Garages, farm yards and machine shops need to wash engines, vehicles and floors with steam where there is no fixed plant. They need a mobile diesel-fired steam cleaner on wheels. One person pushes it to the job, fills it from cans, plugs it in and works with one or two steam guns. It stands in splashing water, is fed with hard tap water, fires for hours with refills, and is stored in unheated sheds.

The maker is a small sheet-metal and welding shop. At this volume, costly hard tooling does not pay.

| Subject | Target or limit |
|---|---|
| Volume | 300 a year |
| Steam | at least 25 kg/h, at 6 to 8 bar while cleaning |
| Hoses (given) | two, used singly or together; female G3/8 to ISO 228, rated 16 bar |
| Steam passage | at least 7 mm clear to each hose |
| One fill of water | at least 30 min of full steam, once up to pressure |
| One fill of fuel | at least 5 h of firing |
| Supply (given) | 230 V from a 16 A IEC 60309 connector; at most 500 W |
| Room | 5 to 35 °C |
| Length | at most 1250 mm, in any state of its controls |
| Doorways | 750 mm clear |
| Filling height | at most 900 mm |
| Empty mass | at most 125 kg, for van ramps |
| Lifting handles | 500 N upward pull on each |
| Pressure test | water, at twice the relief pressure |
| Failure of one control | must not leave it firing dry or exceed the hoses' rating |
| Care | soot and scale removable on site; all water drainable before frost |

**Design reasoning**

**What the steam demands**

Steam at 8 bar from cold water takes about 2,710 kJ/kg, so 25 kg/h needs 19 kW in the water. I choose a bought 30 kW oil burner and expect 25 kW to reach the water. That gives 25 × 3,600 / 2,710 = 33 kg/h, or about 32 after losses. Burner and feed pump draw 130 and 150 W, and the whole machine 300 W.

The pressure switch stops the burner at 8 bar and restarts it at 7. The safety valve lifts at 11 bar, clear of normal working and well under the hoses' 16. The test pressure is therefore 22 bar.

**A boiler that hard water cannot block**

A coil boiler would be lighter and quicker to heat. But 25 kg/h of water with 0.3 g/L of hardness brings in 7.5 g of scale an hour, and a coil collects it in a long bore that no brush passes. I choose an upright shell with straight fire tubes. Scale settles in the water space, which has two G1 washouts 35 mm above its floor.

The shell is 290 mm across, 280 high and 6 thick. At 22 bar its hoop stress is 2.2 × 284 / 12 = 52 MPa in the plain wall, and higher beside the sockets. Socket openings and end sheets must still be calculated for the approval. The 10 mm end sheets hold 37 tubes of 20 × 2 mm at 30 mm pitch. Up to the middle water level, 203 mm, the tubes give 37 × π × 0.016 × 0.203 = 0.38 m², and the fired sheet adds 0.03. Two rings of tubes instead of three would leave 19 tubes and half the surface. A fourth ring would come within 9 mm of the shell. Twisted tapes in the tubes swirl the gas against their walls.

**Stacking the fire under the boiler**

Firebox and boiler could stand in line. Firebox (420), lagged shell (340), burner (175) and a tank (120) make 1,055 mm. The outlet guard and the mains inlet add 210, which makes 1,265 before any wall, gap or pipe. So the boiler stands on the firebox, and the stack ends 724 mm above the floor, under a top at 755.

The fibre-lined chamber holds about 15 L. Its steel floor lies over a 16 mm air gap that spares the deck.

**Where the two tanks go**

Water stands at the front, behind the desk. Its bulkhead parts it from the burner and carries the electrics on the dry side. Diesel could stand there too, but a second 120 mm tank and its wall would bring the length to about 1,282 mm. It goes to the left of the boiler instead, and pays for that in warmth. Between them lie 25 mm of lagging, a 6 mm aluminised felt and a steel bulkhead. A 6 mm cork pad under the tank and an arch cut in the bulkhead's foot slow the heat from the deck.

Both tanks are 4 mm polyethylene, strapped to their bulkheads. Both fillers open through the top, the higher rim at 785 mm. The diesel neck stands only 74 mm from a flue at about 250 °C, so the top needs a raised rim that keeps spilt fuel off it.

**Keeping water over the fire**

Three probes in the shell start the pump, stop it, and permit firing. Thermostat, pressure switch and overheat cut-out lie in series with the low-water contact. If the level relay fails, the cut-out is the second guard. Its tip bears on a fire tube at 150 mm, 38 mm below the low probe, while about 7 L still cover the fired sheet. If the pressure switch and thermostat fail, the safety valve is left.

The pressure switch sits behind a water-filled siphon, out of the live steam. After each stop with the power left on, the burner's fan runs on for three minutes and carries the liner's heat up the flue.

**Steam to the hoses**

A 10 × 1 mm copper pipe leads from the boiler to a tee on the front skirt, 116 mm above the floor. Two quarter-turn ball valves follow, each with a G3/8 elbow. The least bore is 8 mm.

Shut levers stand 48 mm beyond the bumper. So a 2 mm steel guard on the front skirt reaches 29 mm past them, with a notch for each hose. It keeps legs off the valves and knocks off the levers. It is open above for the hand that turns them, so fingers can still reach hot brass, and it bears a hot-surface label. That is not enough: valves, tee and elbows need insulating sleeves. Neither guard nor bumper is a step.

**Chassis, doors and handles**

The base is a 2.5 mm S235 tray with three cross beams, on four 100 mm swivel castors rated 80 kg each. Full, the machine weighs about 170 kg. Whether one person can push that across a yard must be tried, and larger wheels fitted if not. Two 2.5 mm side frames, joined by rails, bolt to the base. Each side has a 1.2 mm DC01 door on rear pivots, stopped at 95° by a 600 mm stay that holds it 564 mm from the hinge.

Handles and bumper are one part, a 25 × 1.5 mm tube. Taken as a simple beam, it sees 500 × 474 / 4 = 59 N·m over 614 mm³, or 96 MPa. The top panel lies between the handles, so it comes off without them. Then the smoke cover lifts from four studs, the tapes come out and the tubes can be swept. Soot that falls into the chamber comes out with its liner, through the firebox's rear cover.

**Making 300 a year**

- Chassis, cabinet, guards and firebox are laser-cut, folded, welded where needed, and coated or painted. Folded edges give stiffness, and clinch nuts give threads in thin sheet.
- The firebox's right wall is a separate piece, since so deep a channel would strike the press brake's ram.
- The shell is rolled and welded, with its seam clear of every port. Tube holes are drilled and reamed.
- Sockets, plugs and pivot pins are turned. Pipes and handles are bent.
- The tanks are rotationally moulded, where moulds are cheap enough for this volume. They need round corners and even walls.
- Burner, pump, valves, controls, castors, latches, liner, lagging and seals are bought.

**Order of assembly**

1. Weld and coat base and frame. Fit the diesel shield, the pad, stays, castors, drain, edge guard and outlet pipework to the base.
2. Set in the tanks and strap them.
3. Weld and water-test the boiler. Line and lag it, add its fittings and bolt it down.
4. Add burner, pump, pipes and electrics.
5. Bolt on the cabinet with its filled desk and handles, and wire the desk.
6. Hang the doors, fit rear and top panels, finish the wiring to all of them, then fit the outlet valves and their guard. Fire it and trip every safety device.

**Check against the brief**

| Target | Verdict |
|---|---|
| 300 a year | met: the only moulds are for the tanks |
| 25 kg/h | to be tested; about 32 calculated |
| 6 to 8 bar | to be tested at the guns; the switch works from 7 to 8. With both outlets shut, stored heat may lift it to an estimated 9.4 |
| Two G3/8 hoses, 7 mm passage | met, 8 mm |
| Water, 30 min | to be tested; about 34 min, with 2.4 L left below the float and 0.5 L of air above the spout's end |
| Fuel, 5 h | to be tested; about 5.8 h at 3 L/h |
| 230 V, 500 W | met, 300 W, which leaves 200 W for the fan |
| Room to 35 °C | **missed by estimate**: about 66 °C in the cabinet, where burner controls commonly allow 60; to be measured |
| Length 1250 mm | met, 1,160 over the outlet guard, which the levers never pass |
| Doorway 750 mm | met: 543 wide, 666 with both brake pedals swung outwards |
| Filling height 900 mm | met, 785 |
| Mass 125 kg | not yet shown: 122 kg calculated, partly from estimated masses of bought parts; to be weighed with all parts still to be added, and lightened if over |
| Handles 500 N | to be tested; the tube passes by calculation, 96 MPa against S235's yield of 235, the frame's flange under it needs a load test |
| Water test | to be done on every boiler at 22 bar |
| Splashing water | to be tested: the control rail is covered, but doors and rear panel have open vents, which need hoods if spray reaches burner, pump or switches |
| One failed control | second guards are in place; each is tripped on every machine |
| Soot and scale | soot met; scale to be tested, as it must be flushed out of 10 mm gaps between the tubes |
| Draining | **missed in part**: pump and strainer empty through a plug at the pump's lowest point, but the feed pipe must be blown out into the boiler from the plug in its solenoid valve, as its far end drops to a check valve, and the siphon must be unscrewed and emptied, then refilled before firing. Check valve and siphon each need a drain plug at their lowest point |

With every panel in steel, the machine would weigh 128 kg. A 4 mm shell would save about 4 kg and meet the mass. I keep 6 mm as a reserve against rust. Instead, front, top and rear panels are aluminium of the same thickness, front and rear with aluminium earth studs, as stainless ones cannot be welded to it, and the top with an earth screw set in sealant, its lug clamped on metal left bare of paint: 1.2 L × 5.15 kg/L saves 6 kg. That makes 122 kg and leaves 3 kg for the parts still to be added. The finished machine must be weighed. For its approval the boiler is in certified pressure steel: P265GH for shell, end sheets and sockets, P235GH for fire tubes and drain leg.

Heat is the weakest point. I estimate 57 °C for cabinet air and diesel in a 25 °C room, and about 66 °C in a 35 °C one. Burner controls commonly allow 60 °C, and diesel's flash point can be as low as 55 °C, so the first heat run must settle this before sale. A fan must blow room air past tank and burner, sized on that run to hold both limits at 35 °C, and a thermostat on the tank must stop the burner early enough that the diesel stays below 55 °C while the boiler's heat still soaks in, even with the power off. The base's edge beside the firebox may reach 90 °C. A 1.2 mm strip with a hot-surface label covers it, 4 mm out on nylon spacers. Its notch for the drain valve's wing leaves the edge bare behind the wing, where an insulating plate must cover it, and the strip's own heat is to be measured on the first heat run. The base's rear edge is still bare, though it lies 24 mm from the firebox's feet and the covered edge 53 mm. It must be measured on the same run, and covered too if it is too hot to touch.

The control cover has no bottom of its own, so that it lifts off over the wires. A floor welded to the bulkhead closes it against splashes, and a split grommet in the floor's notch is tied round the wires. Cutting each side frame in one piece wastes the sheet inside it.

To the buyer: the model that follows has neither the fan nor the tank thermostat yet. Both hold up its release, as do the rim at the diesel filler, the outlet sleeves, the plate behind the drain wing and the two extra drain plugs, none of them drawn so far.

design.py (build123d, millimetres) builds the pieces and their assembly, and ends with product, the parts list, where each made piece names the folder of its shop programs. Its other words: bodies: what moves as one, the first standing still; joins: how the copies of a body hold; joints: a tree, each at 0 in the pose drawn; stops: copies that meet at the end of a range; loops: pins that close a linkage; rolls: how it runs on the floor; cables: drawn only; order: each copy with the way it comes from, and how far; show: about six seconds of the product at work; along: threaded on before the wire is fixed; carries: the load of its use; yearly: how many are made in a year; spec: the ratings, loads, sizes and flows of such a product; aside: pushed off its place meanwhile. Part 1 of 3:

FILE: design.py
"""Mobile diesel-fired steam cleaner: folded steel cabinet, fire-tube boiler, two tanks, two steam outlets."""
from math import cos, radians, sin, sqrt, tan

from build123d import *


# Cabinet
WIDTH, LENGTH, DECK, KNEE, TOP, SLOPE = 520, 950, 150, 650, 755, 29
HALF, SHOULDER = WIDTH / 2, (TOP - KNEE) / tan(radians(SLOPE))
BASE_T, FRAME_T, WALL_T, PANEL_T = 2.5, 2.5, 1.5, 1.2
FRONT_SKIRT, SIDE_SKIRT, REAR_SKIRT, SKIRT_END = 58, 48, 22, 725
BAND, POST, TOP_RAIL, SLOPE_RAIL, FOOT = 40, 38, 26, 30, 35
LIP, DOOR_LIP, DOOR_GAP, SILL = 20, 10, 2, 5
VENTS, VENT_L, VENT_W, VENT_PITCH, VENT_AT = 6, 202, 11, 20.5, (588, 413)
LATCH_AT, LATCH_CUT, LATCH_DROP, LATCH_STUDS, CAM_L, CAM_W, CAM_T, SQUARE = (106, 484), (26, 88), 31, (20, -84), 64, 20, 4, 8
PIN_D, PIN_L, COLLAR_D, PIN_PLAY, SLEEVE_D, SLEEVE_FLANGE = 8, 10, 12, 0.4, 10, 1  # door pivots
BLOCK, BLOCK_Y, BLOCK_R, SINK_D, DOWEL_D, DOWEL_Y = (38, 40, 20), -8, 2, 18, 4, -21
HINGE = (HALF - LIP / 2, LENGTH - POST - DOOR_GAP - LIP / 2)
PIVOTS, PIN_HOLE, DOOR_SWING = [(-HINGE[0], HINGE[1]), HINGE], 8.1, 95
STAY_L, STAY_IN, STAY_AHEAD, STAY_PIN = 600, 4, 150, 7.8  # the door stay turns inside and ahead of the hinge, and holds the door near its latch
STAY_NUTS = (-BASE_T - 0.3, SILL + PANEL_T + 0.3)
STAY_PIVOTS = [(s * (HINGE[0] - STAY_IN), HINGE[1] - STAY_AHEAD) for s in (-1, 1)]
PANEL_HALF, PANEL_SIDE = HALF - DOOR_LIP, 55  # the front panel's side flanges are the door stops
TUBE_D, TUBE_T, HANDLE_X, HANDLE_RISE, HANDLE_R = 25, 1.5, 237, 76, 55
PLUG_L, PLUG_IN, LAND_D, WASHER = 14, 2, 14, (24, 2)
HANDLE_YS, BUMPER_Z, PANEL_SCREW_Z = (212, 914), 210, 605
BLOCK_HOLES = [(x - HANDLE_X * s, y - HANDLE_YS[1]) for s, (x, y) in zip((-1, 1), PIVOTS)]
BEAM_W, BEAM_H, BEAM_YS = 120, 20, (110, 410, 860)
CASTOR_X, CASTOR_HOLES, WHEEL_D, WHEEL_W, TRAIL = 212, (60, 80), 100, 32, 35
CASTOR_H, BRAKE_PIN = DECK - BASE_T - BEAM_H, (-46, -20)
# Control desk
# Places along x and up the slope
DESK_L, OVERLAY, OVERLAY_T = 172, (434, 166), 0.5
KNOB_AT, GAUGE_AT, ROCKERS, ROCKER_CUT = (-125, 82), (125, 82), [(-42, 66), (42, 66)], (22, 30)
DESK_STUDS = [(x, DESK_L + 11) for x in (-170, 0, 170)]
LAMPS, LAMP_D, GAUGE_D, BUSH_D = [(42 * (i - 1.5), 126) for i in range(4)], 12, 52, 10
# Top: the panel lies on the frame, sheds spills outward, and lifts off between the handles
TOP_HALF, TOP_YS, SEAL_W, SEAL_T, SEAL_GAP = 237, (228, 898), 16, 2, 1.6
FRONT_FLANGE, REAR_FLANGE, TOP_SCREW_YS = 56, 69, (260, 560, 865)
TOP_EARTH = (-150, 430)
FLUE_AT, FLUE_D, FLUE_T, SURROUND, SURROUND_SCREWS = (0, 750), 154, 1.5, 184, 156
CAP_AT, CAP_Z, HATCH_AT, HATCH, HATCH_SCREWS, NECK_D, FILL_D = (-178, 780), TOP + 10, (0, 325), 90, 56, 60, 50
SPOUT_D, SPOUT_L, GROMMET = 42, 65, 4
# Outlets
OUTLET_X, OUTLET_Y, OUTLET_Z, VALVE_X, VALVE_L, TAIL_X, RISER_Y = 57, -58, 116, 50, 46, -111, 38
G38, G14, G_PITCH, G_GRIP = 16.66, 13.16, 1.337, 9  # ISO 228 G3/8 and G1/4
G1, G1_PITCH, G1_GRIP = 33.25, 2.309, 14  # ISO 228 G1
G18, G18_PITCH, G18_GRIP = 9.73, 0.907, 7  # ISO 228 G1/8
# Guards: around the outlet valves, and over the base's hot edge beside the firebox
OUTLET_GUARD, GUARD_T, GUARD_AT, GUARD_SCREWS, HOSE_NOTCH = (274, 56, 165), 2, (75, 122), (300, 26), (48, 43)
EDGE_GUARD, EDGE_SCREWS, SPACER_T = (500, 930), [(y, -13) for y in (520, 615, 712, 880)], 4
# Holes and edges
EDGE = 1
M4_CLEAR, M6_CLEAR, M8_CLEAR, M4_CLINCH, CLINCH_HOLE, WELD_NUT_HOLE = 4.5, 6.6, 9, 5.4, 8.7, 10.5
BOILER_AT, SHELL_D, SHELL_T, SHELL_H, BEVEL, SHEET_D, SHEET_T, LAGGING_T = (68, 750), 290, 6, 280, 5, 302, 10, 25
FIRE_D, FIRE_T, FIRE_PITCH, FIRE_RINGS, FIRE_HOLE, PROUD = 20, 2, 30, 3, 20.2, 3
TAPE_W, TAPE_T, TAPE_TWIST, TAPE_TWISTS = 15, 1, 30, 10  # a twist is half a turn
SMOKE_H, SMOKE_COVER, SMOKE_HOLE, SMOKE_STUD_R = 25, 298, 140, 132
# The lined chamber is 376 long, 214 wide and 174 high, and rises to the tube sheet through the throat: 15 L
FIREBOX_AT, FIREBOX_W, FIREBOX_L, FIREBOX_H, FIREBOX_T, FIREBOX_FOOT = (49, 716), 268, 420, 245, 2, 24
FLOOR_Z, LINER_T, THROAT, FLANGE_W, FLANGE_T = 16, 25, (222, 214, 70), 16, 4
BURNER_Z, BLAST_D, BURNER_BOLTS, GASKET_T, GASKET_FREE = 135, 80, 96, 2, 2.5  # the covers squeeze their tapes by a fifth
# Sockets: outside, spigot, bore, thread and its depth. Ports: bearing and height
SOCKET, WASHOUT, SOCKET_L, SPIGOT_PLAY = (25, 21.3, 15.3, G38, 12), (42, 38.3, 30.9, G1, 18), 30, 0.2
STEAM_Z, PROBE_L, WASHOUT_Z, LEG_R = 258, 55, 35, 128
SEAM_BEARING = 180  # the shell's long weld lies clear of every port
SIDE_PORTS = {"safety": (240, STEAM_Z), "switch": (260, STEAM_Z), "gauge": (280, STEAM_Z), "steam": (300, STEAM_Z),
              "high": (285, 218), "middle": (303, 203), "low": (320, 188), "cut-out": (270, 150), "bulb": (295, 120), "feed": (250, 60),
              "side washout": (325, WASHOUT_Z), "rear washout": (90, WASHOUT_Z)}
SIPHON_L, SIPHON_END, LOOP_AT, LOOP_R, LOOP_PITCH = 90, 18, 40, 28, 12  # the pressure switch's siphon
CUT_OUT_L = SHELL_D / 2 + SOCKET_L - FIRE_RINGS * FIRE_PITCH - FIRE_D / 2  # its tip bears on a fire tube that low water lays bare
SHELL_Z = DECK + FIREBOX_H + SHEET_T
CROWN = SHELL_Z + SHELL_H + SHEET_T
FLUE_Z = CROWN + SMOKE_H + GASKET_T + FIREBOX_T
FIRE_L, FLUE_H, LAGGING_D = SHELL_H + 2 * (SHEET_T + PROUD), TOP + 9 - FLUE_Z, SHELL_D + 2 * LAGGING_T
# Tanks and pipes
TANK, TANK_T, TANK_R, TANK_PLAY, NECK_OFF = (120, 330, 569), 4, 20, 2, 36  # 20 L of diesel
WATER_Y, WATER_H, NOSE = 225, 555, (95, 70)  # 21 L of water; the tank's nose reaches back under the hatch
GROOVE, GROOVE_W, GROOVE_ZS = 4, 32, {"water": (130, 280), "diesel": (190, 385)}
TANK_OUT_AT, FLOAT_AT, TANK_DRAIN_Y, TANK_HOLE, BOSS_D, BOSS_H, BOSS_HOLE, COCK_Z = (15, 35), (-15, 70), -100, 18, 28, 12, 22, 20
PAD, PAD_T, WALL_ARCH, SUMP_HOLE = (100, 310), 6, (300, 30, 8), BOSS_D + 12  # pad and arch keep the deck's heat from the diesel tank
WALL_W, WALL_ZS, WALL_LIP, STRAP_W, STRAP_BOLTS, MAT_T = 384, {"water": (0, 460), "diesel": (-PAD_T, 591)}, 30, 30, 354, 6
RAIL_STUDS, RAIL_Z, MODULE, COVER, COVER_STUDS, EARTH_AT = 290, 380, 18, (324, 140, 74), 348, (130, 280)
LOOM_NOTCH = (44, 26)
PUMP_AT, PUMP_BOLTS, PUMP_PORTS, PUMP_H = (-165, 410), 96, [(-55, -24), (-55, 24)], 80
PIPE_D, PIPE_T, PIPE_R, PIPE_IN, WIDE_D, WIDE_R, LEG_T, HOSE_D, BARB_D = 10, 1, 25, 10, 15, 30, 2, 14, 8
HIGH_RUN, LOW_RUN, CLIP_AT, CLIP_TAIL, CLIP_T, STANDOFF = 730, 225, (15, 300), 6, 0.6, 20
DRAIN_AT, DRAIN_SCREWS, DRAIN_STEM = (228, 700), 38, 10
INLET_AT, INLET_D, INLET_SCREWS, REAR_VENT_Z = (165, 520), 50, 60, 640

UP, DOWN, FORE, AFT, LEFT, RIGHT = (0, 0, 1), (0, 0, -1), (0, -1, 0), (0, 1, 0), (-1, 0, 0), (1, 0, 0)
CUT = Mode.SUBTRACT


def at(origin, z=UP, x=None):
    return Plane(origin, x_dir=x, z_dir=z).location


def spot(place, *point):
    return (place * Pos(*point)).position


def grid(w, h, x=0, y=0):
    return [(x + i * w / 2, y + j * h / 2) for i in (-1, 1) for j in (-1, 1)]


def polar(r, angle, x=0, y=0):
    return x + r * cos(radians(angle)), y + r * sin(radians(angle))


def inset(outline, offsets):
    """The anticlockwise outline with each edge moved in by its offset."""
    points, moved = [Vector(p) for p in outline], []
    for i, p in enumerate(points):
        u, v = (p - points[i - 1]).normalized(), (points[(i + 1) % len(points)] - p).normalized()
        moved.append(tuple(p + (v * offsets[i - 1] - u * offsets[i]) / u.cross(v).Z)[:2])
    return moved


def stay_reach(angle):
    """How far from the hinge the stay's pin lies in the slot of a door that is open by this angle."""
    along = STAY_AHEAD * cos(radians(angle)) - STAY_IN * sin(radians(angle))
    return along + sqrt(STAY_L ** 2 - STAY_AHEAD ** 2 - STAY_IN ** 2 + along ** 2)


SIDE = [(0, DECK), (LENGTH, DECK), (LENGTH, TOP), (SHOULDER, TOP), (0, KNEE)]
WINDOW = inset(SIDE, [0, POST, TOP_RAIL, SLOPE_RAIL, POST])
DOOR = inset(WINDOW, [SILL] + 4 * [DOOR_GAP])
PANEL_Z = TOP + SEAL_GAP + WALL_T
DESK = Pos(0, 0, KNEE) * Rot(SLOPE, 0, 0) * Pos(0, 0, -FRAME_T)
FASCIA = DESK * Pos(0, 0, OVERLAY_T)
BOILER = Pos(*BOILER_AT, SHELL_Z)
FIREBOX = Pos(*FIREBOX_AT, DECK)
FIREBOX_FRONT, FIREBOX_BACK = FIREBOX * at((0, -FIREBOX_L / 2, 0), FORE, RIGHT), FIREBOX * at((0, FIREBOX_L / 2, 0), AFT, LEFT)
OPENING = (FIREBOX_W - 2 * FIREBOX_T, FIREBOX_H - FLOOR_Z - 2 * FIREBOX_T)
OPENING_Z, THROAT_Y = (FIREBOX_H + FLOOR_Z) / 2, BOILER_AT[1] - FIREBOX_AT[1]
FLANGE_STUDS = [(i * (OPENING[0] + FLANGE_W) / 2, OPENING_Z + j * (OPENING[1] + FLANGE_W) / 2) for i in (-1, 0, 1) for j in (-1, 0, 1) if i or j]
RINGS = range(-FIRE_RINGS, FIRE_RINGS + 1)
FIRE_TUBES = [polar(i * FIRE_PITCH, 30, 0, j * FIRE_PITCH) for i in RINGS for j in RINGS if i + j in RINGS]  # 37, in a hexagon
SMOKE_STUDS, FLUE_OFF = [polar(SMOKE_STUD_R, a) for a in range(45, 360, 90)], (FLUE_AT[0] - BOILER_AT[0], FLUE_AT[1] - BOILER_AT[1])
PORTS = {k: Rot(0, 0, a) * at((SHELL_D / 2, 0, z), RIGHT, UP) for k, (a, z) in SIDE_PORTS.items()}
PORT_SIZES = {k: WASHOUT if "washout" in k else SOCKET for k in PORTS}
MOUTH = {k: BOILER * place * Pos(0, 0, SOCKET_L) for k, place in PORTS.items()}
SAFETY = at(spot(MOUTH["safety"], 22, 0, 15), UP, FORE)
PRESSURE_SWITCH = MOUTH["switch"] * Pos(0, -LOOP_PITCH, SIPHON_L)
BURNER = FIREBOX_FRONT * Pos(0, BURNER_Z, FIREBOX_T + GASKET_T)
FILTER = BURNER * at((-110, 12, 105), AFT, RIGHT)
TANKS = {"water": Pos(HATCH_AT[0], WATER_Y, DECK) * Rot(0, 0, 90), "diesel": Pos(*CAP_AT, DECK + PAD_T) * Pos(0, -NECK_OFF)}
WALLS = {k: place * at((TANK[0] / 2, 0, 0), RIGHT, AFT) for k, place in TANKS.items()}
STRAP_HOLES = {k: [(s * STRAP_BOLTS / 2, z) for s in (-1, 1) for z in zs] for k, zs in GROOVE_ZS.items()}
# Each tank's filler, outlet, float switch and drain, with z pointing outward
TANK_PORTS = {k: [Pos(filler), end * Pos(*TANK_OUT_AT), end * Pos(*FLOAT_AT), at((0, TANK_DRAIN_Y, 0), DOWN)] for k, filler, end in (
    ("water", (HATCH_AT[1] - WATER_Y, 0, WATER_H), at((0, TANK[1] / 2, 0), AFT, LEFT)), ("diesel", (0, NECK_OFF, TANK[2]), at((0, -TANK[1] / 2, 0), FORE, RIGHT)))}
TANK_HOLES = {k: list(zip((FILL_D, BOSS_HOLE, TANK_HOLE, BOSS_HOLE), ports)) for k, ports in TANK_PORTS.items()}
FILLERS, OUTLETS, FLOATS, SUMPS = zip(*[[TANKS[k] * p for p in ports] for k, ports in TANK_PORTS.items()])
COCKS = [p * Pos(0, 0, BOSS_H) for p in OUTLETS]
PUMP = Pos(*PUMP_AT, DECK)
PUMP_DRAIN, PIPE_DRAIN = at((PUMP_PORTS[0][0], -38, 46), FORE), at((-12, 0, 18), LEFT)  # on the pump and on the feed solenoid
STRAINER, SOLENOID = [PUMP * Pos(*p, PUMP_H) for p in PUMP_PORTS]
DRAIN_VALVE = at((DRAIN_AT[0], DRAIN_AT[1] - 15 - VALVE_L / 2, OUTLET_Z), RIGHT, AFT)
DRAIN_IN, DRAIN_OUT = [at(spot(DRAIN_VALVE, s * VALVE_L / 2, 0, 0), (0, s, 0), UP) for s in (1, -1)]
DRAIN_NECK = HALF - BASE_T - DRAIN_AT[0]
STEAM_UNION = Pos(OUTLET_X, RISER_Y, OUTLET_Z + 20)
LIP_HOLE = at((WALL_T - WALL_W / 2, CLIP_AT[1], -CLIP_AT[0]), LEFT, DOWN)
PIPE_CLIP = WALLS["water"] * LIP_HOLE * Pos(0, 0, STANDOFF)
FEET = grid(WIDTH - BAND, LENGTH - BAND - 2, 0, LENGTH / 2)
FIREBOX_BOLTS = grid(FIREBOX_W + FIREBOX_FOOT + 2, FIREBOX_L - 90)
DECK_NUTS = [(FIREBOX_AT[0] + x, FIREBOX_AT[1] + y) for x, y in FIREBOX_BOLTS] + [(PUMP_AT[0], PUMP_AT[1] + s * PUMP_BOLTS / 2) for s in (-1, 1)]
TOP_SCREWS = grid(SURROUND_SCREWS, SURROUND_SCREWS, *FLUE_AT) + grid(HATCH_SCREWS, HATCH_SCREWS, *HATCH_AT)
RIM_SCREWS = [(s * (TOP_HALF - SEAL_W / 2), y) for s in (-1, 1) for y in TOP_SCREW_YS] + [(0, TOP_YS[0] + SEAL_W / 2), (0, TOP_YS[1] - SEAL_W / 2)]
REAR_SCREWS = [(x, z) for x in (-HANDLE_X, HANDLE_X) for z in (DECK + 50, DECK + 290, DECK + 530)]


def over(a, b, z):
    """Corners of a line that rises from a to the height z and drops to b."""
    return [a, Vector(a.X, a.Y, z), Vector(b.X, b.Y, z), b]


def clip_eye(d):
    """The middle of a P-clip's eye, from its screw."""
    return d + CLIP_TAIL, 0, CLIP_T + d / 2


steam, drop, blow, sump = spot(MOUTH["steam"], 15, 0, 15), spot(PIPE_CLIP, *clip_eye(PIPE_D)), spot(SAFETY, 15, 0, 20), spot(BOILER, LEG_R, 0, 0)
RELIEF_CLIP = FIREBOX_FRONT * Pos(blow.X - FIREBOX_AT[0] - clip_eye(WIDE_D)[0], BURNER_Z, FIREBOX_T)
vent = spot(RELIEF_CLIP, *clip_eye(WIDE_D))
STEAM_PIPE = [*over(steam, Vector(drop.X, drop.Y, LOW_RUN), HIGH_RUN), (drop.X, 150, LOW_RUN), (OUTLET_X, RISER_Y, LOW_RUN), spot(STEAM_UNION, 0, 0, 35)]
FEED_PIPE = over(spot(SOLENOID, 0, 0, 45), spot(MOUTH["feed"], 15, 0, 30), 540)
DRAIN_LEG = [sump, sump - (0, 0, 60), (*DRAIN_AT, DECK + 100), spot(DRAIN_IN, 15, 0, 15)]  # leaves flush with the floor of the water space
DRAIN_PIPE = [spot(DRAIN_OUT, 0, 0, 15), spot(DRAIN_OUT, 0, 0, 80), (TAIL_X, 300, OUTLET_Z), (TAIL_X, 22, OUTLET_Z)]
RELIEF_PIPE = [blow, (vent.X, vent.Y, blow.Z), (vent.X, vent.Y, OUTLET_Z)]  # ends under the middle of the machine
WATER_HOSE = over(spot(COCKS[0], 0, 14, COCK_Z), spot(STRAINER, 0, 0, 40), 335)
FUEL_HOSE = over(spot(COCKS[1], 0, 14, COCK_Z), spot(FILTER, 0, 0, 40), 400)


# Features: each works on the part being built. A bare number for a point is a height on the z axis.
def rod(d, a, b, mode=Mode.ADD):
    a, b = [Vector(p) if isinstance(p, (tuple, Vector)) else Vector(0, 0, p) for p in (a, b)]
    with Locations(at(a, b - a)):
        Cylinder(d / 2, (b - a).length, align=(Align.CENTER, Align.CENTER, Align.MIN), mode=mode)


def block(w, h, z0, z1, x=0, y=0, mode=Mode.ADD):
    with Locations((x, y, (z0 + z1) / 2)):
        Box(w, h, abs(z1 - z0), mode=mode)


def holes(d, points, plane=Plane.XY, reach=12):
    with Locations(plane), Locations(*points):
        Cylinder(d / 2, 2 * reach, mode=CUT)


def hexagon(flats, z0, z1):
    with BuildPart() as bar:
        with BuildSketch(Plane.XY.offset(z0)):
            RegularPolygon(flats / 2, 6, major_radius=False)
        extrude(amount=z1 - z0)
    return bar.part


def folded(outline, depths, t, angles={}, feet={}):
    """Sheet with its outer face on XY. Each edge with a depth is folded up (inside radius t); a foot folds it outward again."""
    n = len(outline)
    turn = [angles.get(i, 90) for i in range(n)]
    back = [2 * t * tan(radians(turn[i] / 2)) if depths[i] else 0 for i in range(n)]
    web = [Vector(p) for p in inset(outline, back)]
    edge = [web[(i + 1) % n] - web[i] for i in range(n)]
    relief = [t / 2 if depths[i - 1] and depths[i] else 0 for i in range(n)]  # where two flanges meet, ears close the corner
    ear = [relief[i] and relief[i] + t * tan(radians(edge[i - 1].get_angle(edge[i]) / 2)) - 0.15 for i in range(n)]
    with BuildPart() as sheet:
        with BuildSketch():
            Polygon(*web, align=None)
        extrude(amount=t)
        for i in (i for i in range(n) if depths[i]):
            root, width = at(web[i], UP, edge[i]) * Pos(relief[i], 0), edge[i].length - relief[i] - relief[(i + 1) % n]
            leg = root * Pos(0, 0, 2 * t) * Rot(-turn[i], 0, 0) * Pos(0, 0, -2 * t)
            flat = depths[i] - back[i] - (2 * t if i in feet else 0)
            bends, legs = [(root, 2 * t, -turn[i])], [(leg, flat, ear[i], ear[(i + 1) % n])]
            if i in feet:
                bends.append((leg * Pos(0, -flat), -t, 90))
                legs.append((leg * Pos(0, -flat, -t) * Rot(90, 0, 0) * Pos(0, 0, t), feet[i] - t, 0, 0))
            for place, centre, angle in bends:
                with BuildSketch(Plane(place * Rot(90, 0, 0))):
                    Rectangle(width, t, align=Align.MIN)
                revolve(axis=Axis(spot(place, 0, 0, centre), edge[i] * angle), revolution_arc=abs(angle))
            for place, length, before, after in legs:
                with Locations(place * Pos(-before, -length)):
                    Box(before + width + after, length, t, align=Align.MIN)
    return sheet.part


def oblong(w, y0, y1):
    return [(-w / 2, y0), (w / 2, y0), (w / 2, y1), (-w / 2, y1)]


def both_sides(right):
    return right + [(-x, y) for x, y in reversed(right)]


def make_pipe(corners, d=PIPE_D, t=PIPE_T, radius=PIPE_R):
    with BuildPart() as pipe:
        with BuildLine() as path:
            FilletPolyline(*corners, radius=radius)
        with BuildSketch(Plane(corners[0], z_dir=Vector(corners[1]) - Vector(corners[0]))):
            Circle(d / 2)
            Circle(d / 2 - t, mode=CUT)
        sweep(path=path.wire())
    return pipe.part


def make_tube(d, t, length):
    with BuildPart() as tube:
        rod(d, 0, length)
        rod(d - 2 * t, 0, length, CUT)
    return tube.part

# ---- Chassis
def make_base():
    with BuildPart() as base:
        add(Rot(0, 180, 0) * folded(oblong(WIDTH, 0, LENGTH), [FRONT_SKIRT, SIDE_SKIRT, REAR_SKIRT, SIDE_SKIRT], BASE_T))
        with BuildSketch(Plane.YZ):  # the skirts step up at the rear wheels
            Polygon((SKIRT_END, -REAR_SKIRT), (SKIRT_END - 15, -SIDE_SKIRT), (LENGTH, -SIDE_SKIRT), (LENGTH, -REAR_SKIRT), align=None)
        extrude(amount=HALF, both=True, mode=CUT)
        holes(M6_CLEAR, FEET)
        holes(CLINCH_HOLE, DECK_NUTS)
        holes(PIN_HOLE, PIVOTS + STAY_PIVOTS)
        holes(G38 + 3.4, [(OUTLET_X, RISER_Y)])
        holes(2 * WIDE_D, [DRAIN_AT])
        holes(SUMP_HOLE, [(p.position.X, p.position.Y) for p in SUMPS])  # the tanks' drain plugs are reached from below
        with BuildSketch():  # way for the relief pipe
            SlotCenterPoint((vent.X, vent.Y - 6), (vent.X, vent.Y), WIDE_D + 3)
        extrude(amount=-BASE_T, mode=CUT)
        with BuildSketch(Plane(Pos(0, 0, -DECK) * DRAIN_VALVE)):  # the drain valve's stem and screws
            SlotCenterPoint((0, -LIP), (0, 0), DRAIN_STEM + 2)
            with GridLocations(DRAIN_SCREWS, 0, 2, 1):
                Circle(M6_CLEAR / 2)
        extrude(amount=HALF, mode=CUT)
        holes(G38 + 0.4, [(OUTLET_X, OUTLET_Z - DECK)], Plane.XZ)
        holes(G14 + 0.4, [(TAIL_X, OUTLET_Z - DECK)], Plane.XZ)
        holes(CLINCH_HOLE, grid(*GUARD_SCREWS), Plane(Pos(0, 0, -DECK) * GUARD))
        holes(CLINCH_HOLE, EDGE_SCREWS, Plane(Pos(0, 0, -DECK) * SKIRT))
    return base.part


def make_beam():
    with BuildPart() as beam:
        add(folded(oblong(WIDTH - 4 * BASE_T, -BEAM_W / 2, BEAM_W / 2), [BEAM_H, 0, BEAM_H, 0], BASE_T))
        holes(WELD_NUT_HOLE, grid(*CASTOR_HOLES, -CASTOR_X) + grid(*CASTOR_HOLES, CASTOR_X))
    return beam.part

def make_outlet_bracket():  # braces the front skirt against the cross beam
    depth = BEAM_YS[0] - BEAM_W / 2 - BASE_T
    with BuildPart() as bracket:
        add(folded(oblong(64, -19, DECK - OUTLET_Z - 3 * BASE_T), [0, depth, 0, depth], BASE_T))
        holes(G38 + 0.4, [(0, 0)])
    return bracket.part


def make_outlet_guard():  # open above for the hand; each hose passes a notch
    (w, h, depth), foot = OUTLET_GUARD, (GUARD_SCREWS[0] - OUTLET_GUARD[0]) / 2 + 11
    with BuildPart() as guard:
        add(at((0, 0, depth), DOWN, LEFT) * folded(oblong(w, -h / 2, h / 2), [0, depth, 0, depth], GUARD_T, feet={1: foot, 3: foot}))
        with BuildSketch(Plane.XY.offset(depth)), Locations(*[(OUTLET_X - GUARD_AT[0] + s * (VALVE_X + VALVE_L / 2 + 15), -h / 2) for s in (-1, 1)]):
            RectangleRounded(HOSE_NOTCH[0], 2 * HOSE_NOTCH[1], 8)
        extrude(amount=-GUARD_T, mode=CUT)
        holes(M6_CLEAR + 0.9, grid(*GUARD_SCREWS))
    return guard.part


def make_edge_guard():  # follows the side skirt, and is open around the drain valve's wing
    front, back = EDGE_GUARD
    low, high = 2 - SIDE_SKIRT, 2 - REAR_SKIRT
    with BuildPart() as guard:
        with BuildSketch():
            Polygon((front, low), (SKIRT_END - 19, low), (SKIRT_END - 2, high), (back, high), (back, -1), (front, -1), align=None)
        extrude(amount=PANEL_T)
        block(60, 44, 0, PANEL_T, DRAIN_VALVE.position.Y, -29, CUT)
        holes(M6_CLEAR + 0.9, EDGE_SCREWS)
    return guard.part


def make_bulkhead(tank="water"):  # carries a tank, and parts it from boiler, burner and electrics
    with BuildPart() as wall:
        add(at((0, 0, WALL_T), DOWN, LEFT) * folded(oblong(WALL_W, *WALL_ZS[tank]), [0, WALL_LIP, 0, WALL_LIP], WALL_T))
        holes(CLINCH_HOLE, STRAP_HOLES[tank])
        if tank == "water":
            holes(CLINCH_HOLE, [(0, 0)], Plane(LIP_HOLE))
        else:
            span, rise, radius = WALL_ARCH
            with BuildSketch(), Locations((0, -PAD_T)):
                RectangleRounded(span, 2 * rise, radius)
            extrude(amount=WALL_T, mode=CUT)
    return wall.part


def make_diesel_bulkhead():
    return make_bulkhead("diesel")


def make_cover():  # splash cover, closed below by its floor; breaker and fuse stand through it by the right door
    (w, h, depth), foot = COVER, COVER_STUDS - COVER[0]
    with BuildPart() as cover:
        add(at((0, 0, depth), DOWN, LEFT) * folded(oblong(w, -h / 2, h / 2), [0, depth, depth, depth], PANEL_T, feet={1: foot, 3: foot}))
        holes(M6_CLEAR + 0.9, [(s * COVER_STUDS / 2, 0) for s in (-1, 1)])
        block(3 * MODULE + 2, 47, depth - PANEL_T, depth, -6 * MODULE, mode=CUT)
    return cover.part


def make_cover_floor():  # stays on the bulkhead; the wires are laid into its notch before the cover goes on
    depth = COVER[2] - 2
    with BuildPart() as floor:
        block(COVER[0] - 5, depth, 0, PANEL_T, y=depth / 2)
        block(*LOOM_NOTCH, 0, PANEL_T, y=depth - LOOM_NOTCH[1] / 2, mode=CUT)
    return floor.part


def make_strap():
    span, depth = TANK[1] - 2 * (GROOVE - TANK_PLAY - WALL_T), TANK[0] - GROOVE + WALL_T
    foot = (STRAP_BOLTS - span) / 2 + 11
    with BuildPart() as strap:
        add(Pos(0, 0, -depth) * folded(oblong(span, -STRAP_W / 2, STRAP_W / 2), [0, depth, 0, depth], WALL_T, feet={1: foot, 3: foot}))
        holes(M6_CLEAR, [(s * STRAP_BOLTS / 2, 0) for s in (-1, 1)])
    return strap.part


def make_bottom_pin():
    with BuildPart() as pin:
        rod(COLLAR_D, 0, SILL - SLEEVE_FLANGE)
        rod(PIN_D, -BASE_T, SILL + PIN_L)
        chamfer(pin.edges().sort_by(Axis.Z)[-1], EDGE)
    return pin.part


def make_hinge_block():  # lies under the rear handle and takes the upper pivot of either door
    with BuildPart() as hinge:
        block(*BLOCK[:2], -BLOCK[2], 0, y=BLOCK_Y)
        fillet(hinge.edges().filter_by(Axis.Y), BLOCK_R)
        with Locations(at((0, 0, -BLOCK[2]), DOWN)):
            CounterSinkHole(M8_CLEAR / 2, SINK_D / 2, BLOCK[2], 90)
        holes(6, BLOCK_HOLES, reach=BLOCK[2])
        holes(DOWEL_D, [(0, DOWEL_Y)], reach=BLOCK[2])  # a spring pin keeps it from turning
    return hinge.part


# ---- Cabinet; the mitres of the frames' flanges and feet are welded, and drawn as open seams
# Frames and doors lie with the length along x and the height along y.
def make_left_frame():
    outline = [SIDE[0], WINDOW[0], *WINDOW[:0:-1], *SIDE[1:]]
    with BuildPart() as frame:
        add(folded(outline, [FOOT, 0, 0, 0, 0, FOOT, BAND, BAND, BAND, BAND], FRAME_T))
        x = HALF - HANDLE_X
        holes(CLINCH_HOLE, [(y, BAND / 2) for _, y in FEET[:2]], Plane.XZ.offset(-DECK))
        holes(M8_CLEAR, [(y, x) for y in HANDLE_YS], Plane.XZ.offset(-TOP))
        holes(DOWEL_D + 0.2, [(HANDLE_YS[1] + DOWEL_Y, x)], Plane.XZ.offset(-TOP))
        holes(M4_CLINCH, [(y, HALF + u) for u, y in RIM_SCREWS[:3]], Plane.XZ.offset(-TOP))
        holes(M8_CLEAR, [(BUMPER_Z, x)], Plane.YZ)
        holes(M6_CLEAR, [(PANEL_SCREW_Z, x)], Plane.YZ)
        holes(CLINCH_HOLE, [(z, x) for _, z in REAR_SCREWS[:3]], Plane.YZ.offset(LENGTH))
    return frame.part


def make_right_frame():
    return mirror(make_left_frame(), Plane.YZ)


def make_front_rail():
    with BuildPart() as rail:
        depth = SHOULDER / cos(radians(SLOPE)) - DESK_L
        add(folded(oblong(WIDTH - 2 * BAND, 0, FRONT_FLANGE), [depth, 0, 0, 0], FRAME_T, angles={0: SLOPE}))
        holes(M4_CLINCH, [(0, RIM_SCREWS[-2][1] - SHOULDER)])
    return rail.part


def make_rear_rail():  # its upright flange
    with BuildPart() as rail:
        add(folded(oblong(WIDTH - 2 * BAND, -REAR_FLANGE, 0), [0, 0, BAND, 0], FRAME_T))
        holes(M4_CLINCH, [(0, RIM_SCREWS[-1][1] - LENGTH)])
    return rail.part


def make_left_door():
    with BuildPart() as door:
        add(folded(DOOR, [LIP, DOOR_LIP, LIP, DOOR_LIP - 1, DOOR_LIP], PANEL_T))
        with BuildSketch():
            with Locations(VENT_AT), GridLocations(0, VENT_PITCH, 1, VENTS):
                SlotOverall(VENT_L, VENT_W)
            with Locations((LATCH_AT[0], LATCH_AT[1] - LATCH_DROP)):
                RectangleRounded(*LATCH_CUT, 1)
        extrude(amount=PANEL_T, mode=CUT)
        holes(M4_CLEAR, [(LATCH_AT[0], LATCH_AT[1] + y) for y in LATCH_STUDS])
        holes(SLEEVE_D + PIN_PLAY, [(HINGE[1], LIP / 2)], Plane.XZ, TOP)
        ends = HINGE[1] - stay_reach(0) - 3, HINGE[1] - stay_reach(DOOR_SWING) - PIN_PLAY / 2
        with BuildSketch(Plane.XZ.offset(-DECK)):  # the stay's pin runs in this slot, and stops the door at its end
            SlotCenterPoint((sum(ends) / 2, LIP / 2), (ends[0], LIP / 2), STAY_PIN + PIN_PLAY)
        extrude(amount=-2 * SILL, mode=CUT)
    return door.part


def make_right_door():
    return mirror(make_left_door(), Plane.YZ)


def make_cam():
    with BuildPart() as cam:
        with BuildSketch():
            SlotCenterPoint((CAM_L / 2 - CAM_W / 4, 0), (0, 0), CAM_W)
            Rectangle(SQUARE + 0.2, SQUARE + 0.2, mode=CUT)
        extrude(amount=CAM_T)
        chamfer(cam.faces().sort_by(Axis.Z)[-1].outer_wire().edges(), 1.5)  # lead-in ramp
    return cam.part


def desk_holes(plane, bush=BUSH_D + 0.4, barbs=0):
    holes(bush, [KNOB_AT], plane)
    holes(GAUGE_D + 0.6, [GAUGE_AT], plane)
    holes(LAMP_D + 0.4, LAMPS, plane)
    with Locations(plane), Locations(*ROCKERS):
        Box(ROCKER_CUT[0], ROCKER_CUT[1] + barbs, 10, mode=CUT)


def make_front_panel():
    knee, neck = KNEE - FRAME_T * tan(radians(45 - SLOPE / 2)), HALF - BAND + 2
    outline = both_sides([(neck, DECK + 1), (neck, DECK + LIP), (PANEL_HALF, DECK + LIP), (PANEL_HALF, knee - LIP), (neck + 10, knee - LIP), (neck + 10, knee)])
    side = PANEL_SIDE - FRAME_T
    with BuildPart() as panel:
        add(at((0, FRAME_T, 0), AFT, LEFT) * folded(outline, [0, 0, side, 0, 0, DESK_L + LIP, 0, 0, side, 0, 0, LIP], PANEL_T, angles={5: 90 - SLOPE}))
        holes(M8_CLEAR, [(s * HANDLE_X, BUMPER_Z) for s in (-1, 1)], Plane.XZ)
        holes(CLINCH_HOLE, [(s * HANDLE_X, PANEL_SCREW_Z) for s in (-1, 1)], Plane.XZ)
        holes(M6_CLEAR + 0.9, DESK_STUDS, Plane(DESK))
        desk_holes(Plane(DESK))
    return panel.part


def make_overlay():
    with BuildPart() as overlay:
        with BuildSketch(), Locations((0, DESK_L / 2)):
            RectangleRounded(*OVERLAY, 10)
        extrude(amount=OVERLAY_T)
        desk_holes(Plane.XY, 2 * BUSH_D + 2, 2)  # clears the thermostat's nut and the rockers' barbs
    return overlay.part


def make_top_panel():
    with BuildPart() as panel:
        with BuildSketch(), Locations((0, sum(TOP_YS) / 2)):
            RectangleRounded(2 * TOP_HALF, TOP_YS[1] - TOP_YS[0], 5)
        extrude(amount=-WALL_T)
        holes(M4_CLEAR + 1, RIM_SCREWS)
        holes(FLUE_D + 12, [FLUE_AT])
        holes(NECK_D + 2 * GROMMET, [CAP_AT])
        holes(FILL_D, [HATCH_AT])
        holes(M4_CLINCH, TOP_SCREWS)
        holes(M6_CLEAR, [TOP_EARTH])
    return panel.part


def make_surround(bore=FLUE_D + 10, t=FLUE_T):
    with BuildPart() as plate:
        with BuildSketch():
            RectangleRounded(SURROUND, SURROUND, 10)
            Circle(bore / 2, mode=CUT)
        extrude(amount=t)
        holes(M4_CLEAR + 0.5, grid(SURROUND_SCREWS, SURROUND_SCREWS))
    return plate.part


def make_rear_panel():
    with BuildPart() as panel:
        with BuildSketch(), Locations((0, (DECK + TOP) / 2 - 10)):
            RectangleRounded(WIDTH - 20, TOP - DECK - 24, 5)
        extrude(amount=-PANEL_T)
        with BuildSketch(), Locations((0, REAR_VENT_Z)), GridLocations(0, VENT_PITCH, 1, VENTS):  # lets the boiler's warm air out
            SlotOverall(VENT_L, VENT_W)
        extrude(amount=-PANEL_T, mode=CUT)
        holes(M6_CLEAR + 1.4, REAR_SCREWS)
        holes(INLET_D + 0.6, [INLET_AT])
        holes(M4_CLINCH, grid(INLET_SCREWS, INLET_SCREWS, *INLET_AT))
    return panel.part


HANDLE = [(-HANDLE_X, 0, 0), (-HANDLE_X, 0, HANDLE_RISE), (HANDLE_X, 0, HANDLE_RISE), (HANDLE_X, 0, 0)]
PLUG_D = TUBE_D - 2 * TUBE_T - 0.2


def make_handle():
    return make_pipe(HANDLE, TUBE_D, TUBE_T, HANDLE_R)


def make_plug():  # its land lies flush with the tube's end, so the screw clamps solid metal
    with BuildPart() as plug:
        rod(PLUG_D, PLUG_IN, PLUG_L)
        chamfer(plug.edges().sort_by(Axis.Z)[0], EDGE)  # weld groove
        rod(LAND_D, 0, PLUG_IN)
        rod(8, 0, PLUG_L, CUT)
    return plug.part


# ---- Boiler and tanks
def make_firebox():  # roof and left side; right side, floor, front and flange are welded to it gas-tight
    with BuildPart() as box:
        add(at((0, 0, FIREBOX_H), DOWN, LEFT) * folded(oblong(FIREBOX_W, -FIREBOX_L / 2, FIREBOX_L / 2), [0, FIREBOX_H, 0, 0], FIREBOX_T, feet={1: FIREBOX_FOOT}))
        with BuildSketch(Plane.XY.offset(FIREBOX_H)), Locations((0, THROAT_Y)):
            RectangleRounded(*THROAT)
        extrude(amount=-FIREBOX_T, mode=CUT)
        holes(M6_CLEAR + 1.4, FIREBOX_BOLTS)
    return box.part


def make_firebox_side():
    with BuildPart() as side:
        add(at((OPENING[0] / 2, 0, 0), RIGHT, AFT) * folded(oblong(FIREBOX_L, 0, FIREBOX_H - FIREBOX_T), [FIREBOX_FOOT + FIREBOX_T, 0, 0, 0], FIREBOX_T))
        holes(M6_CLEAR + 1.4, FIREBOX_BOLTS)
    return side.part


def make_floor():  # lies over an air gap that spares the deck
    with BuildPart() as floor:
        block(OPENING[0], FIREBOX_L, 0, FIREBOX_T)
    return floor.part


def make_firebox_front():
    with BuildPart() as front:
        block(FIREBOX_W, FIREBOX_H, 0, FIREBOX_T, y=FIREBOX_H / 2)
        holes(BLAST_D + 2, [(0, BURNER_Z)])
    return front.part


def make_flange(t=FLANGE_T, opening=True, studs=()):  # the liner slides out through it, behind the rear panel
    with BuildPart() as flange:
        with BuildSketch(), Locations((0, OPENING_Z)):
            RectangleRounded(OPENING[0] + 2 * FLANGE_W, OPENING[1] + 2 * FLANGE_W, 5)
            if opening:
                Rectangle(*OPENING, mode=CUT)
        extrude(amount=t)
        if studs:
            holes(M6_CLEAR + 0.9, studs)
    return flange.part


def make_firebox_cover():
    return make_flange(FIREBOX_T, False, FLANGE_STUDS)


def make_upper_sheet():
    with BuildPart() as sheet:
        rod(SHEET_D, 0, SHEET_T)
        holes(FIRE_HOLE, FIRE_TUBES)
    return sheet.part


def make_lower_sheet():
    with BuildPart() as sheet:
        add(make_upper_sheet())
        holes(WIDE_D + SPIGOT_PLAY, [(LEG_R, 0)])
    return sheet.part


def make_shell():
    with BuildPart() as shell:
        rod(SHELL_D, 0, SHELL_H)
        chamfer(shell.edges().filter_by(GeomType.CIRCLE), BEVEL)  # for welds through the full wall
        rod(SHELL_D - 2 * SHELL_T, 0, SHELL_H, CUT)
        for name, place in PORTS.items():
            holes(PORT_SIZES[name][1] + SPIGOT_PLAY, [(0, 0)], Plane(place))
    return shell.part


def make_fire_tube():
    return make_tube(FIRE_D, FIRE_T, FIRE_L)


def make_turbulator():  # bought; hangs in a fire tube and swirls the gas against its wall
    with BuildPart() as tape:
        add(Solid.extrude_linear_with_rotation(Face.make_rect(TAPE_W, TAPE_T), (0, 0, 0), (0, 0, -TAPE_TWIST * TAPE_TWISTS), 180 * TAPE_TWISTS))
        block(FIRE_D, TAPE_T, 0, 10)
    return tape.part


def make_smoke_box():
    return make_tube(SHELL_D, FLUE_T, SMOKE_H)


def make_smoke_cover():  # comes off under the top panel, to draw the tapes and sweep the tubes
    with BuildPart() as cover:
        rod(SMOKE_COVER, 0, FIREBOX_T)
        holes(SMOKE_HOLE, [FLUE_OFF])
        holes(M6_CLEAR + 1.4, SMOKE_STUDS)
    return cover.part


def make_flue():
    return make_tube(FLUE_D, FLUE_T, FLUE_H)

def make_socket(sizes=SOCKET):  # G3/8 or G1 to ISO 228
    outside, spigot, bore, thread_d, depth = sizes
    with BuildPart() as socket:
        rod(outside, 0, SOCKET_L)
        chamfer(socket.edges().sort_by(Axis.Z)[-1], EDGE)
        rod(spigot, -SHELL_T, 0)
        rod(bore, -SHELL_T, SOCKET_L, CUT)
        rod(thread_d, SOCKET_L - depth, SOCKET_L, CUT)
    return socket.part


def make_washout_socket():
    return make_socket(WASHOUT)


def make_tank_form(tank):
    with BuildPart() as form:
        block(*TANK[:2], 0, WATER_H if tank == "water" else TANK[2])
        if tank == "water":
            block(NOSE[0], TANK[1], WATER_H - NOSE[1], WATER_H, (TANK[0] + NOSE[0]) / 2)
        fillet(form.edges(), TANK_R)
        for z in GROOVE_ZS[tank]:  # grooves stiffen the walls and take the straps
            with BuildSketch(Plane.XY.offset(z), mode=Mode.PRIVATE) as waist:
                RectangleRounded(*TANK[:2], TANK_R)
            with BuildSketch(Plane.XZ), Locations((TANK[0] / 2, z)):
                Trapezoid(GROOVE_W + 4 * GROOVE, 2 * GROOVE, 45, rotation=90)
            sweep(path=waist.sketch.wire(), mode=CUT)
    return form.part


def make_tank(name):
    form = make_tank_form(name)
    hollow = offset(form, -TANK_T)
    with BuildPart() as tank:
        add(form)
        add(hollow, mode=CUT)
        for d, place in TANK_HOLES[name]:
            holes(d, [(0, 0)], Plane(place))
    return tank.part


def make_tank_pad():  # self-adhesive nitrile-bonded cork, proof against diesel and 135 C
    with BuildPart() as pad:
        block(*PAD, -PAD_T, 0)
        holes(SUMP_HOLE, [(0, TANK_DRAIN_Y)])
    return pad.part


# ---- Bought: castors, latches, caps
def make_wheel_part(part):
    with BuildPart() as wheel:
        if part == "tyre":
            rod(WHEEL_D, -WHEEL_W / 2, WHEEL_W / 2)
            fillet(wheel.edges().filter_by(GeomType.CIRCLE), 9)
            rod(60, -WHEEL_W, WHEEL_W, CUT)
        else:
            rod(60, -14, 14)
            rod(44, -17, 17)
            rod(10.2, -17, 17, CUT)
    return Rot(0, 90, 0) * wheel.part


def make_castor_part(part):
    axle = WHEEL_D / 2 - CASTOR_H
    with BuildPart() as castor:
        if part == "plate":
            with BuildSketch():
                RectangleRounded(CASTOR_HOLES[0] + 25, CASTOR_HOLES[1] + 25, 8)
            extrude(amount=-3)
            holes(M8_CLEAR, grid(*CASTOR_HOLES))
            rod(68, -3, -10)
            rod(14, -10, -20)
            rod(24, -20, -22)
        elif part == "pedal":  # its shoe presses 2 mm into the tyre
            with BuildSketch(Plane.YZ):
                Polygon((-46, -17), (-120, -19), (-120, -22), (-68, -23), (-62, -32), (-58, -30), (-46, -23), align=None)
            extrude(amount=17.3, both=True)
            for d, x in ((8, 17.3), (4, 21)):
                rod(d, (-x, *BRAKE_PIN), (x, *BRAKE_PIN))
        else:
            with BuildSketch(Plane.YZ):
                cheek = [(-53, -14), (-53, -26), (-40, -34)] * (part == "brake fork")
                Polygon((-34, -10.1), *cheek, (-TRAIL - 13, axle), (-TRAIL + 11, axle - 7), (28, -34), (28, -10.1), align=None)
                with Locations((-TRAIL, axle)):
                    Circle(13)
            extrude(amount=21, both=True)
            block(35, 200, -19.9, -CASTOR_H, mode=CUT)
            block(35, 30, 0, -20, y=-50, mode=CUT)
            rod(4.1, (-22, *BRAKE_PIN), (22, *BRAKE_PIN), CUT)
            rod(72, -10.1, -19.9)
            rod(14.2, 0, -20, CUT)
            rod(10, (-29, -TRAIL, axle), (29, -TRAIL, axle))
            with Locations(*[at((0, -TRAIL, axle), way) for way in (LEFT, RIGHT)]):
                add(hexagon(16, 21, 27))
    return castor.part

def make_latch_part(part):
    """Flush latch: the key or button frees the handle, which springs out and then turns the spindle."""
    cam_z = -DOOR_LIP - PANEL_T
    with BuildPart() as latch:
        if part == "housing":
            block(40, 122, 0, 4, y=-32)
            chamfer(latch.edges().group_by(Axis.Z)[-1], 1)
            block(LATCH_CUT[0] - 1, LATCH_CUT[1] - 1, cam_z + 0.2, 0, y=-LATCH_DROP)
            for y in LATCH_STUDS:
                rod(4, (0, y, 0), (0, y, -7))
            with BuildSketch():
                SlotCenterPoint((0, -24), (0, 0), 23)
            extrude(amount=4, mode=CUT)
            rod(14.2, 0, cam_z, CUT)
            rod(18.2, 0, -2, CUT)
            rod(17, (0, -72, 4), (0, -72, 6))
            block(2, 8, 4.5, 6, y=-72, mode=CUT)
        elif part == "spindle":
            rod(18, -0.2, -1.9)
            rod(14, -1.9, cam_z)
            block(SQUARE, SQUARE, cam_z, cam_z - CAM_T + 0.2)
            rod(6, cam_z, cam_z - 12)
            block(7.1, 7.1, 0, -10.2, mode=CUT)
        else:
            with BuildSketch():
                SlotCenterPoint((0, -24), (0, 0), 22)
            extrude(amount=4.5)
            chamfer(latch.edges().group_by(Axis.Z)[-1], 1)
            block(7, 7, 0, -10)
    return latch.part


def make_stay():  # x runs from its pivot on the deck to its pin in the door; nuts bear on the shoulders
    with BuildPart() as stay:
        with BuildSketch(Plane.XY.offset(1)):
            SlotCenterPoint((STAY_L / 2, 0), (0, 0), 16)
        extrude(amount=SILL - 2)
        rod(16, 0, 1)
        for x, shoulder, way in ((0, STAY_NUTS[0], -1), (STAY_L, STAY_NUTS[1], 1)):
            rod(STAY_PIN, (x, 0, 1), (x, 0, shoulder))
            rod(6, (x, 0, shoulder), (x, 0, shoulder + 8 * way))
    return stay.part


def make_sleeve():  # the doors turn on these
    with BuildPart() as sleeve:
        rod(COLLAR_D + 1, 0, SLEEVE_FLANGE)
        rod(SLEEVE_D, 0, PIN_L)
        rod(PIN_D - 0.04, 0, PIN_L, CUT)
    return sleeve.part


def make_top_seal():  # squeezed by a fifth
    length = TOP_YS[1] - TOP_YS[0]
    with BuildPart() as seal:
        with BuildSketch(), Locations((0, sum(TOP_YS) / 2)):
            RectangleRounded(2 * TOP_HALF, length, 5)
            Rectangle(2 * (TOP_HALF - SEAL_W), length - 2 * SEAL_W, mode=CUT)
        extrude(amount=-SEAL_T)
        holes(M4_CLEAR + 1, RIM_SCREWS)
    return seal.part


def make_grommet(bore, wall):  # seals a neck or spout where it passes a wall
    with BuildPart() as grommet:
        rod(bore + 4 * GROMMET, -wall - 1.5, 1.5)
        rod(bore + 4 * GROMMET, -wall, 0, CUT)
        rod(bore + 2 * GROMMET + 0.6, -wall, 0)
        rod(bore - 1, -wall - 1.5, 1.5, CUT)
    return grommet.part


def make_loom_grommet():  # slides into the notch of the cover's floor
    w, h = LOOM_NOTCH
    middle = COVER[2] - 2 - h / 2
    with BuildPart() as grommet:
        block(w + 6, h + 3, -1.5, PANEL_T + 1.5, y=middle - 1.5)
        block(w + 6, h + 3, 0, PANEL_T, y=middle - 1.5, mode=CUT)
        block(w, h, 0, PANEL_T, y=middle)
        block(w - 8, h - 8, -1.5, PANEL_T + 1.5, y=middle, mode=CUT)
    return grommet.part


def make_label():
    with BuildPart() as label:
        block(50, 25, 0, 0.2)
    return label.part


def make_cap():
    with BuildPart() as cap:
        rod(68, 0, 12)
        rod(80, 7, 24)
        fillet(cap.edges().sort_by(Axis.Z)[-1], 4)
        with PolarLocations(44, 8):
            Cylinder(7, 60, mode=CUT)
        with BuildSketch(Plane.XY.offset(24)):
            SlotOverall(42, 20)
        extrude(amount=15, taper=6)
        fillet(cap.edges().group_by(Axis.Z)[-1], 3)
        rod(NECK_D, 0, 20, CUT)
        rod(1.5, 20, 39, CUT)  # vent
    return cap.part


NECK_H = CAP_Z + 20 - DECK - PAD_T - TANK[2]


def make_neck():
    with BuildPart() as neck:
        rod(NECK_D + 14, 0, 4)
        rod(NECK_D, 4, NECK_H)
        rod(FILL_D, 0, NECK_H, CUT)
    return neck.part


HATCH_PIN = (0, HATCH / 2 - 4, 7)


def make_hatch_part(part):
    left, right = [(s * HATCH / 2, *HATCH_PIN[1:]) for s in (-1, 1)]
    with BuildPart() as hatch:
        if part == "frame":
            with BuildSketch():
                RectangleRounded(HATCH - 8, HATCH - 4, 6)
            extrude(amount=3)
            rod(SPOUT_D, 0, -SPOUT_L)  # sealed into the water tank, which vents and overflows through it
            rod(SPOUT_D - 5, 3, -SPOUT_L, CUT)
            holes(M4_CLEAR, grid(HATCH_SCREWS, HATCH_SCREWS))
            for x in (-20, 20):
                block(10, 6, 3, 7, x, HATCH_PIN[1] - 1)
                rod(8, (x - 5, *HATCH_PIN[1:]), (x + 5, *HATCH_PIN[1:]))
            rod(3, left, right)
        else:
            with BuildSketch(Plane.XY.offset(3)), Locations((0, -2)):
                RectangleRounded(HATCH, HATCH - 4, 4)
            extrude(amount=6)
            chamfer(hatch.edges().group_by(Axis.Z)[-1], 1.5)
            rod(7.6, left, right)
            block(24, 6, 6, 8, y=-HATCH / 2 - 2)
            block(HATCH - 14, HATCH - 16, 3, 7.2, y=-0.5, mode=CUT)
            for x in (-20, 20):
                block(10.6, 12, 0, 12, x, HATCH_PIN[1], CUT)
            rod(3.2, left, right, CUT)
    return hatch.part


# ---- Bought: valves and pipe fittings, G3/8 to ISO 228; olives take 10 or 15 mm tube
def olive(place, d=PIPE_D):
    """Compression end that starts 15 along z from the place."""
    with Locations(place):
        rod(d + 5, 0, 15)
        add(hexagon({PIPE_D: 17, WIDE_D: 24}[d], 15, 15 + PIPE_IN))
        rod(d, 15, 15 + PIPE_IN, CUT)
        rod(d - 2, 0, 15, CUT)


def male_end(flats=21):
    rod(G38, -G_GRIP, 0)
    add(hexagon(flats, 0, 6))


def valve_ends():
    rod(24, (-12, 0, 0), (12, 0, 0))
    with Locations(at((0, 0, 0), LEFT, AFT), at((0, 0, 0), RIGHT, AFT)):
        add(hexagon(21, 12, VALVE_L / 2))
        rod(G38, VALVE_L / 2 - G_GRIP - 1, VALVE_L / 2, CUT)
        rod(9, 0, VALVE_L / 2, CUT)
    Sphere(8, mode=CUT)


def make_valve_part(part):
    with BuildPart() as valve:
        if part == "body":
            rod(20, 0, 16)
            rod(3, (*polar(7.5, 135), 16), (*polar(7.5, 135), 19))  # stop pin
            valve_ends()
            rod(6.1, 0, 16, CUT)
        elif part == "ball":
            Sphere(7.97)
            rod(6, 0, 24)
            add(hexagon(9, 18.2, 22))
            rod(22, 16.2, 18.2)
            with BuildSketch(Plane.XZ):
                Polygon((8, 16.2), (15, 16.2), (24, 27), (72, 27), (72, 29), (23, 29), (14, 18.2), (8, 18.2), align=None)
            extrude(amount=6, both=True)
            with BuildSketch(Plane.XY.offset(16)):
                SlotArc(Edge.make_circle(7.5, start_angle=135, end_angle=225), 3.02)
            extrude(amount=4, mode=CUT)
            rod(9, (-9, 0, 0), (9, 0, 0), CUT)
        else:
            block(52, 15, 25.5, 30.5, x=52)
            fillet(valve.edges().filter_by(Axis.Z).group_by(Axis.X)[-1], 6)
            fillet(valve.edges().group_by(Axis.Z)[-1], 1.5)
            block(46, 11.96, 27.02, 28.98, x=49, mode=CUT)
    return valve.part


def make_drain_part(part):
    top = DRAIN_NECK + BASE_T + 4
    with BuildPart() as valve:
        if part == "body":
            rod(20, 0, DRAIN_NECK)
            block(DRAIN_SCREWS + 16, 24, DRAIN_NECK - 9, DRAIN_NECK)
            rod(DRAIN_STEM, DRAIN_NECK, top)
            valve_ends()
            rod(6.1, 0, top, CUT)
            holes(6, [(s * DRAIN_SCREWS / 2, 0, DRAIN_NECK) for s in (-1, 1)], reach=9)
        else:
            block(6, 48, top + 0.2, top + 13)
            fillet(valve.edges().filter_by(Axis.X), 4)
            rod(16, top + 0.2, top + 10)
            rod(6, 0, top + 1)
            Sphere(7.97)
            rod(9, (0, -9, 0), (0, 9, 0), CUT)
    return valve.part


def make_cock_part(part):
    with BuildPart() as cock:
        if part == "body":
            male_end()
            rod(18, 6, COCK_Z)
            rod(21, (-13, 0, COCK_Z), (11, 0, COCK_Z))
            rod(13, COCK_Z, (0, 14, COCK_Z))
            rod(BARB_D + 0.5, (0, 14, COCK_Z), (0, 34, COCK_Z))
            rod(14.1, (-13, 0, COCK_Z), (8, 0, COCK_Z), CUT)
        else:
            rod(14, (-16, 0, COCK_Z), (8, 0, COCK_Z))
            block(12, 30, COCK_Z - 2, COCK_Z + 2, -22)
        rod(6, -G_GRIP, COCK_Z + 4, CUT)
        rod(6, COCK_Z, (0, 34, COCK_Z), CUT)
    return cock.part


def make_stopper(d, flats, grip):
    with BuildPart() as stopper:
        rod(d, -grip, 0)
        add(hexagon(flats, 0, 10))
    return stopper.part


def make_tee():
    run = VALVE_X - VALVE_L / 2
    with BuildPart() as tee:
        rod(22, 0, 22)
        with Locations(at((0, 0, 0), LEFT, AFT), at((0, 0, 0), RIGHT, AFT)):
            add(hexagon(20, 0, run - 10))
            rod(18, 0, run)
            rod(G38, run, run + G_GRIP)
        rod(9, (-50, 0, 0), (50, 0, 0), CUT)
        rod(9, 0, 22, CUT)
        rod(G38, 21 - G_GRIP, 22, CUT)
    return tee.part
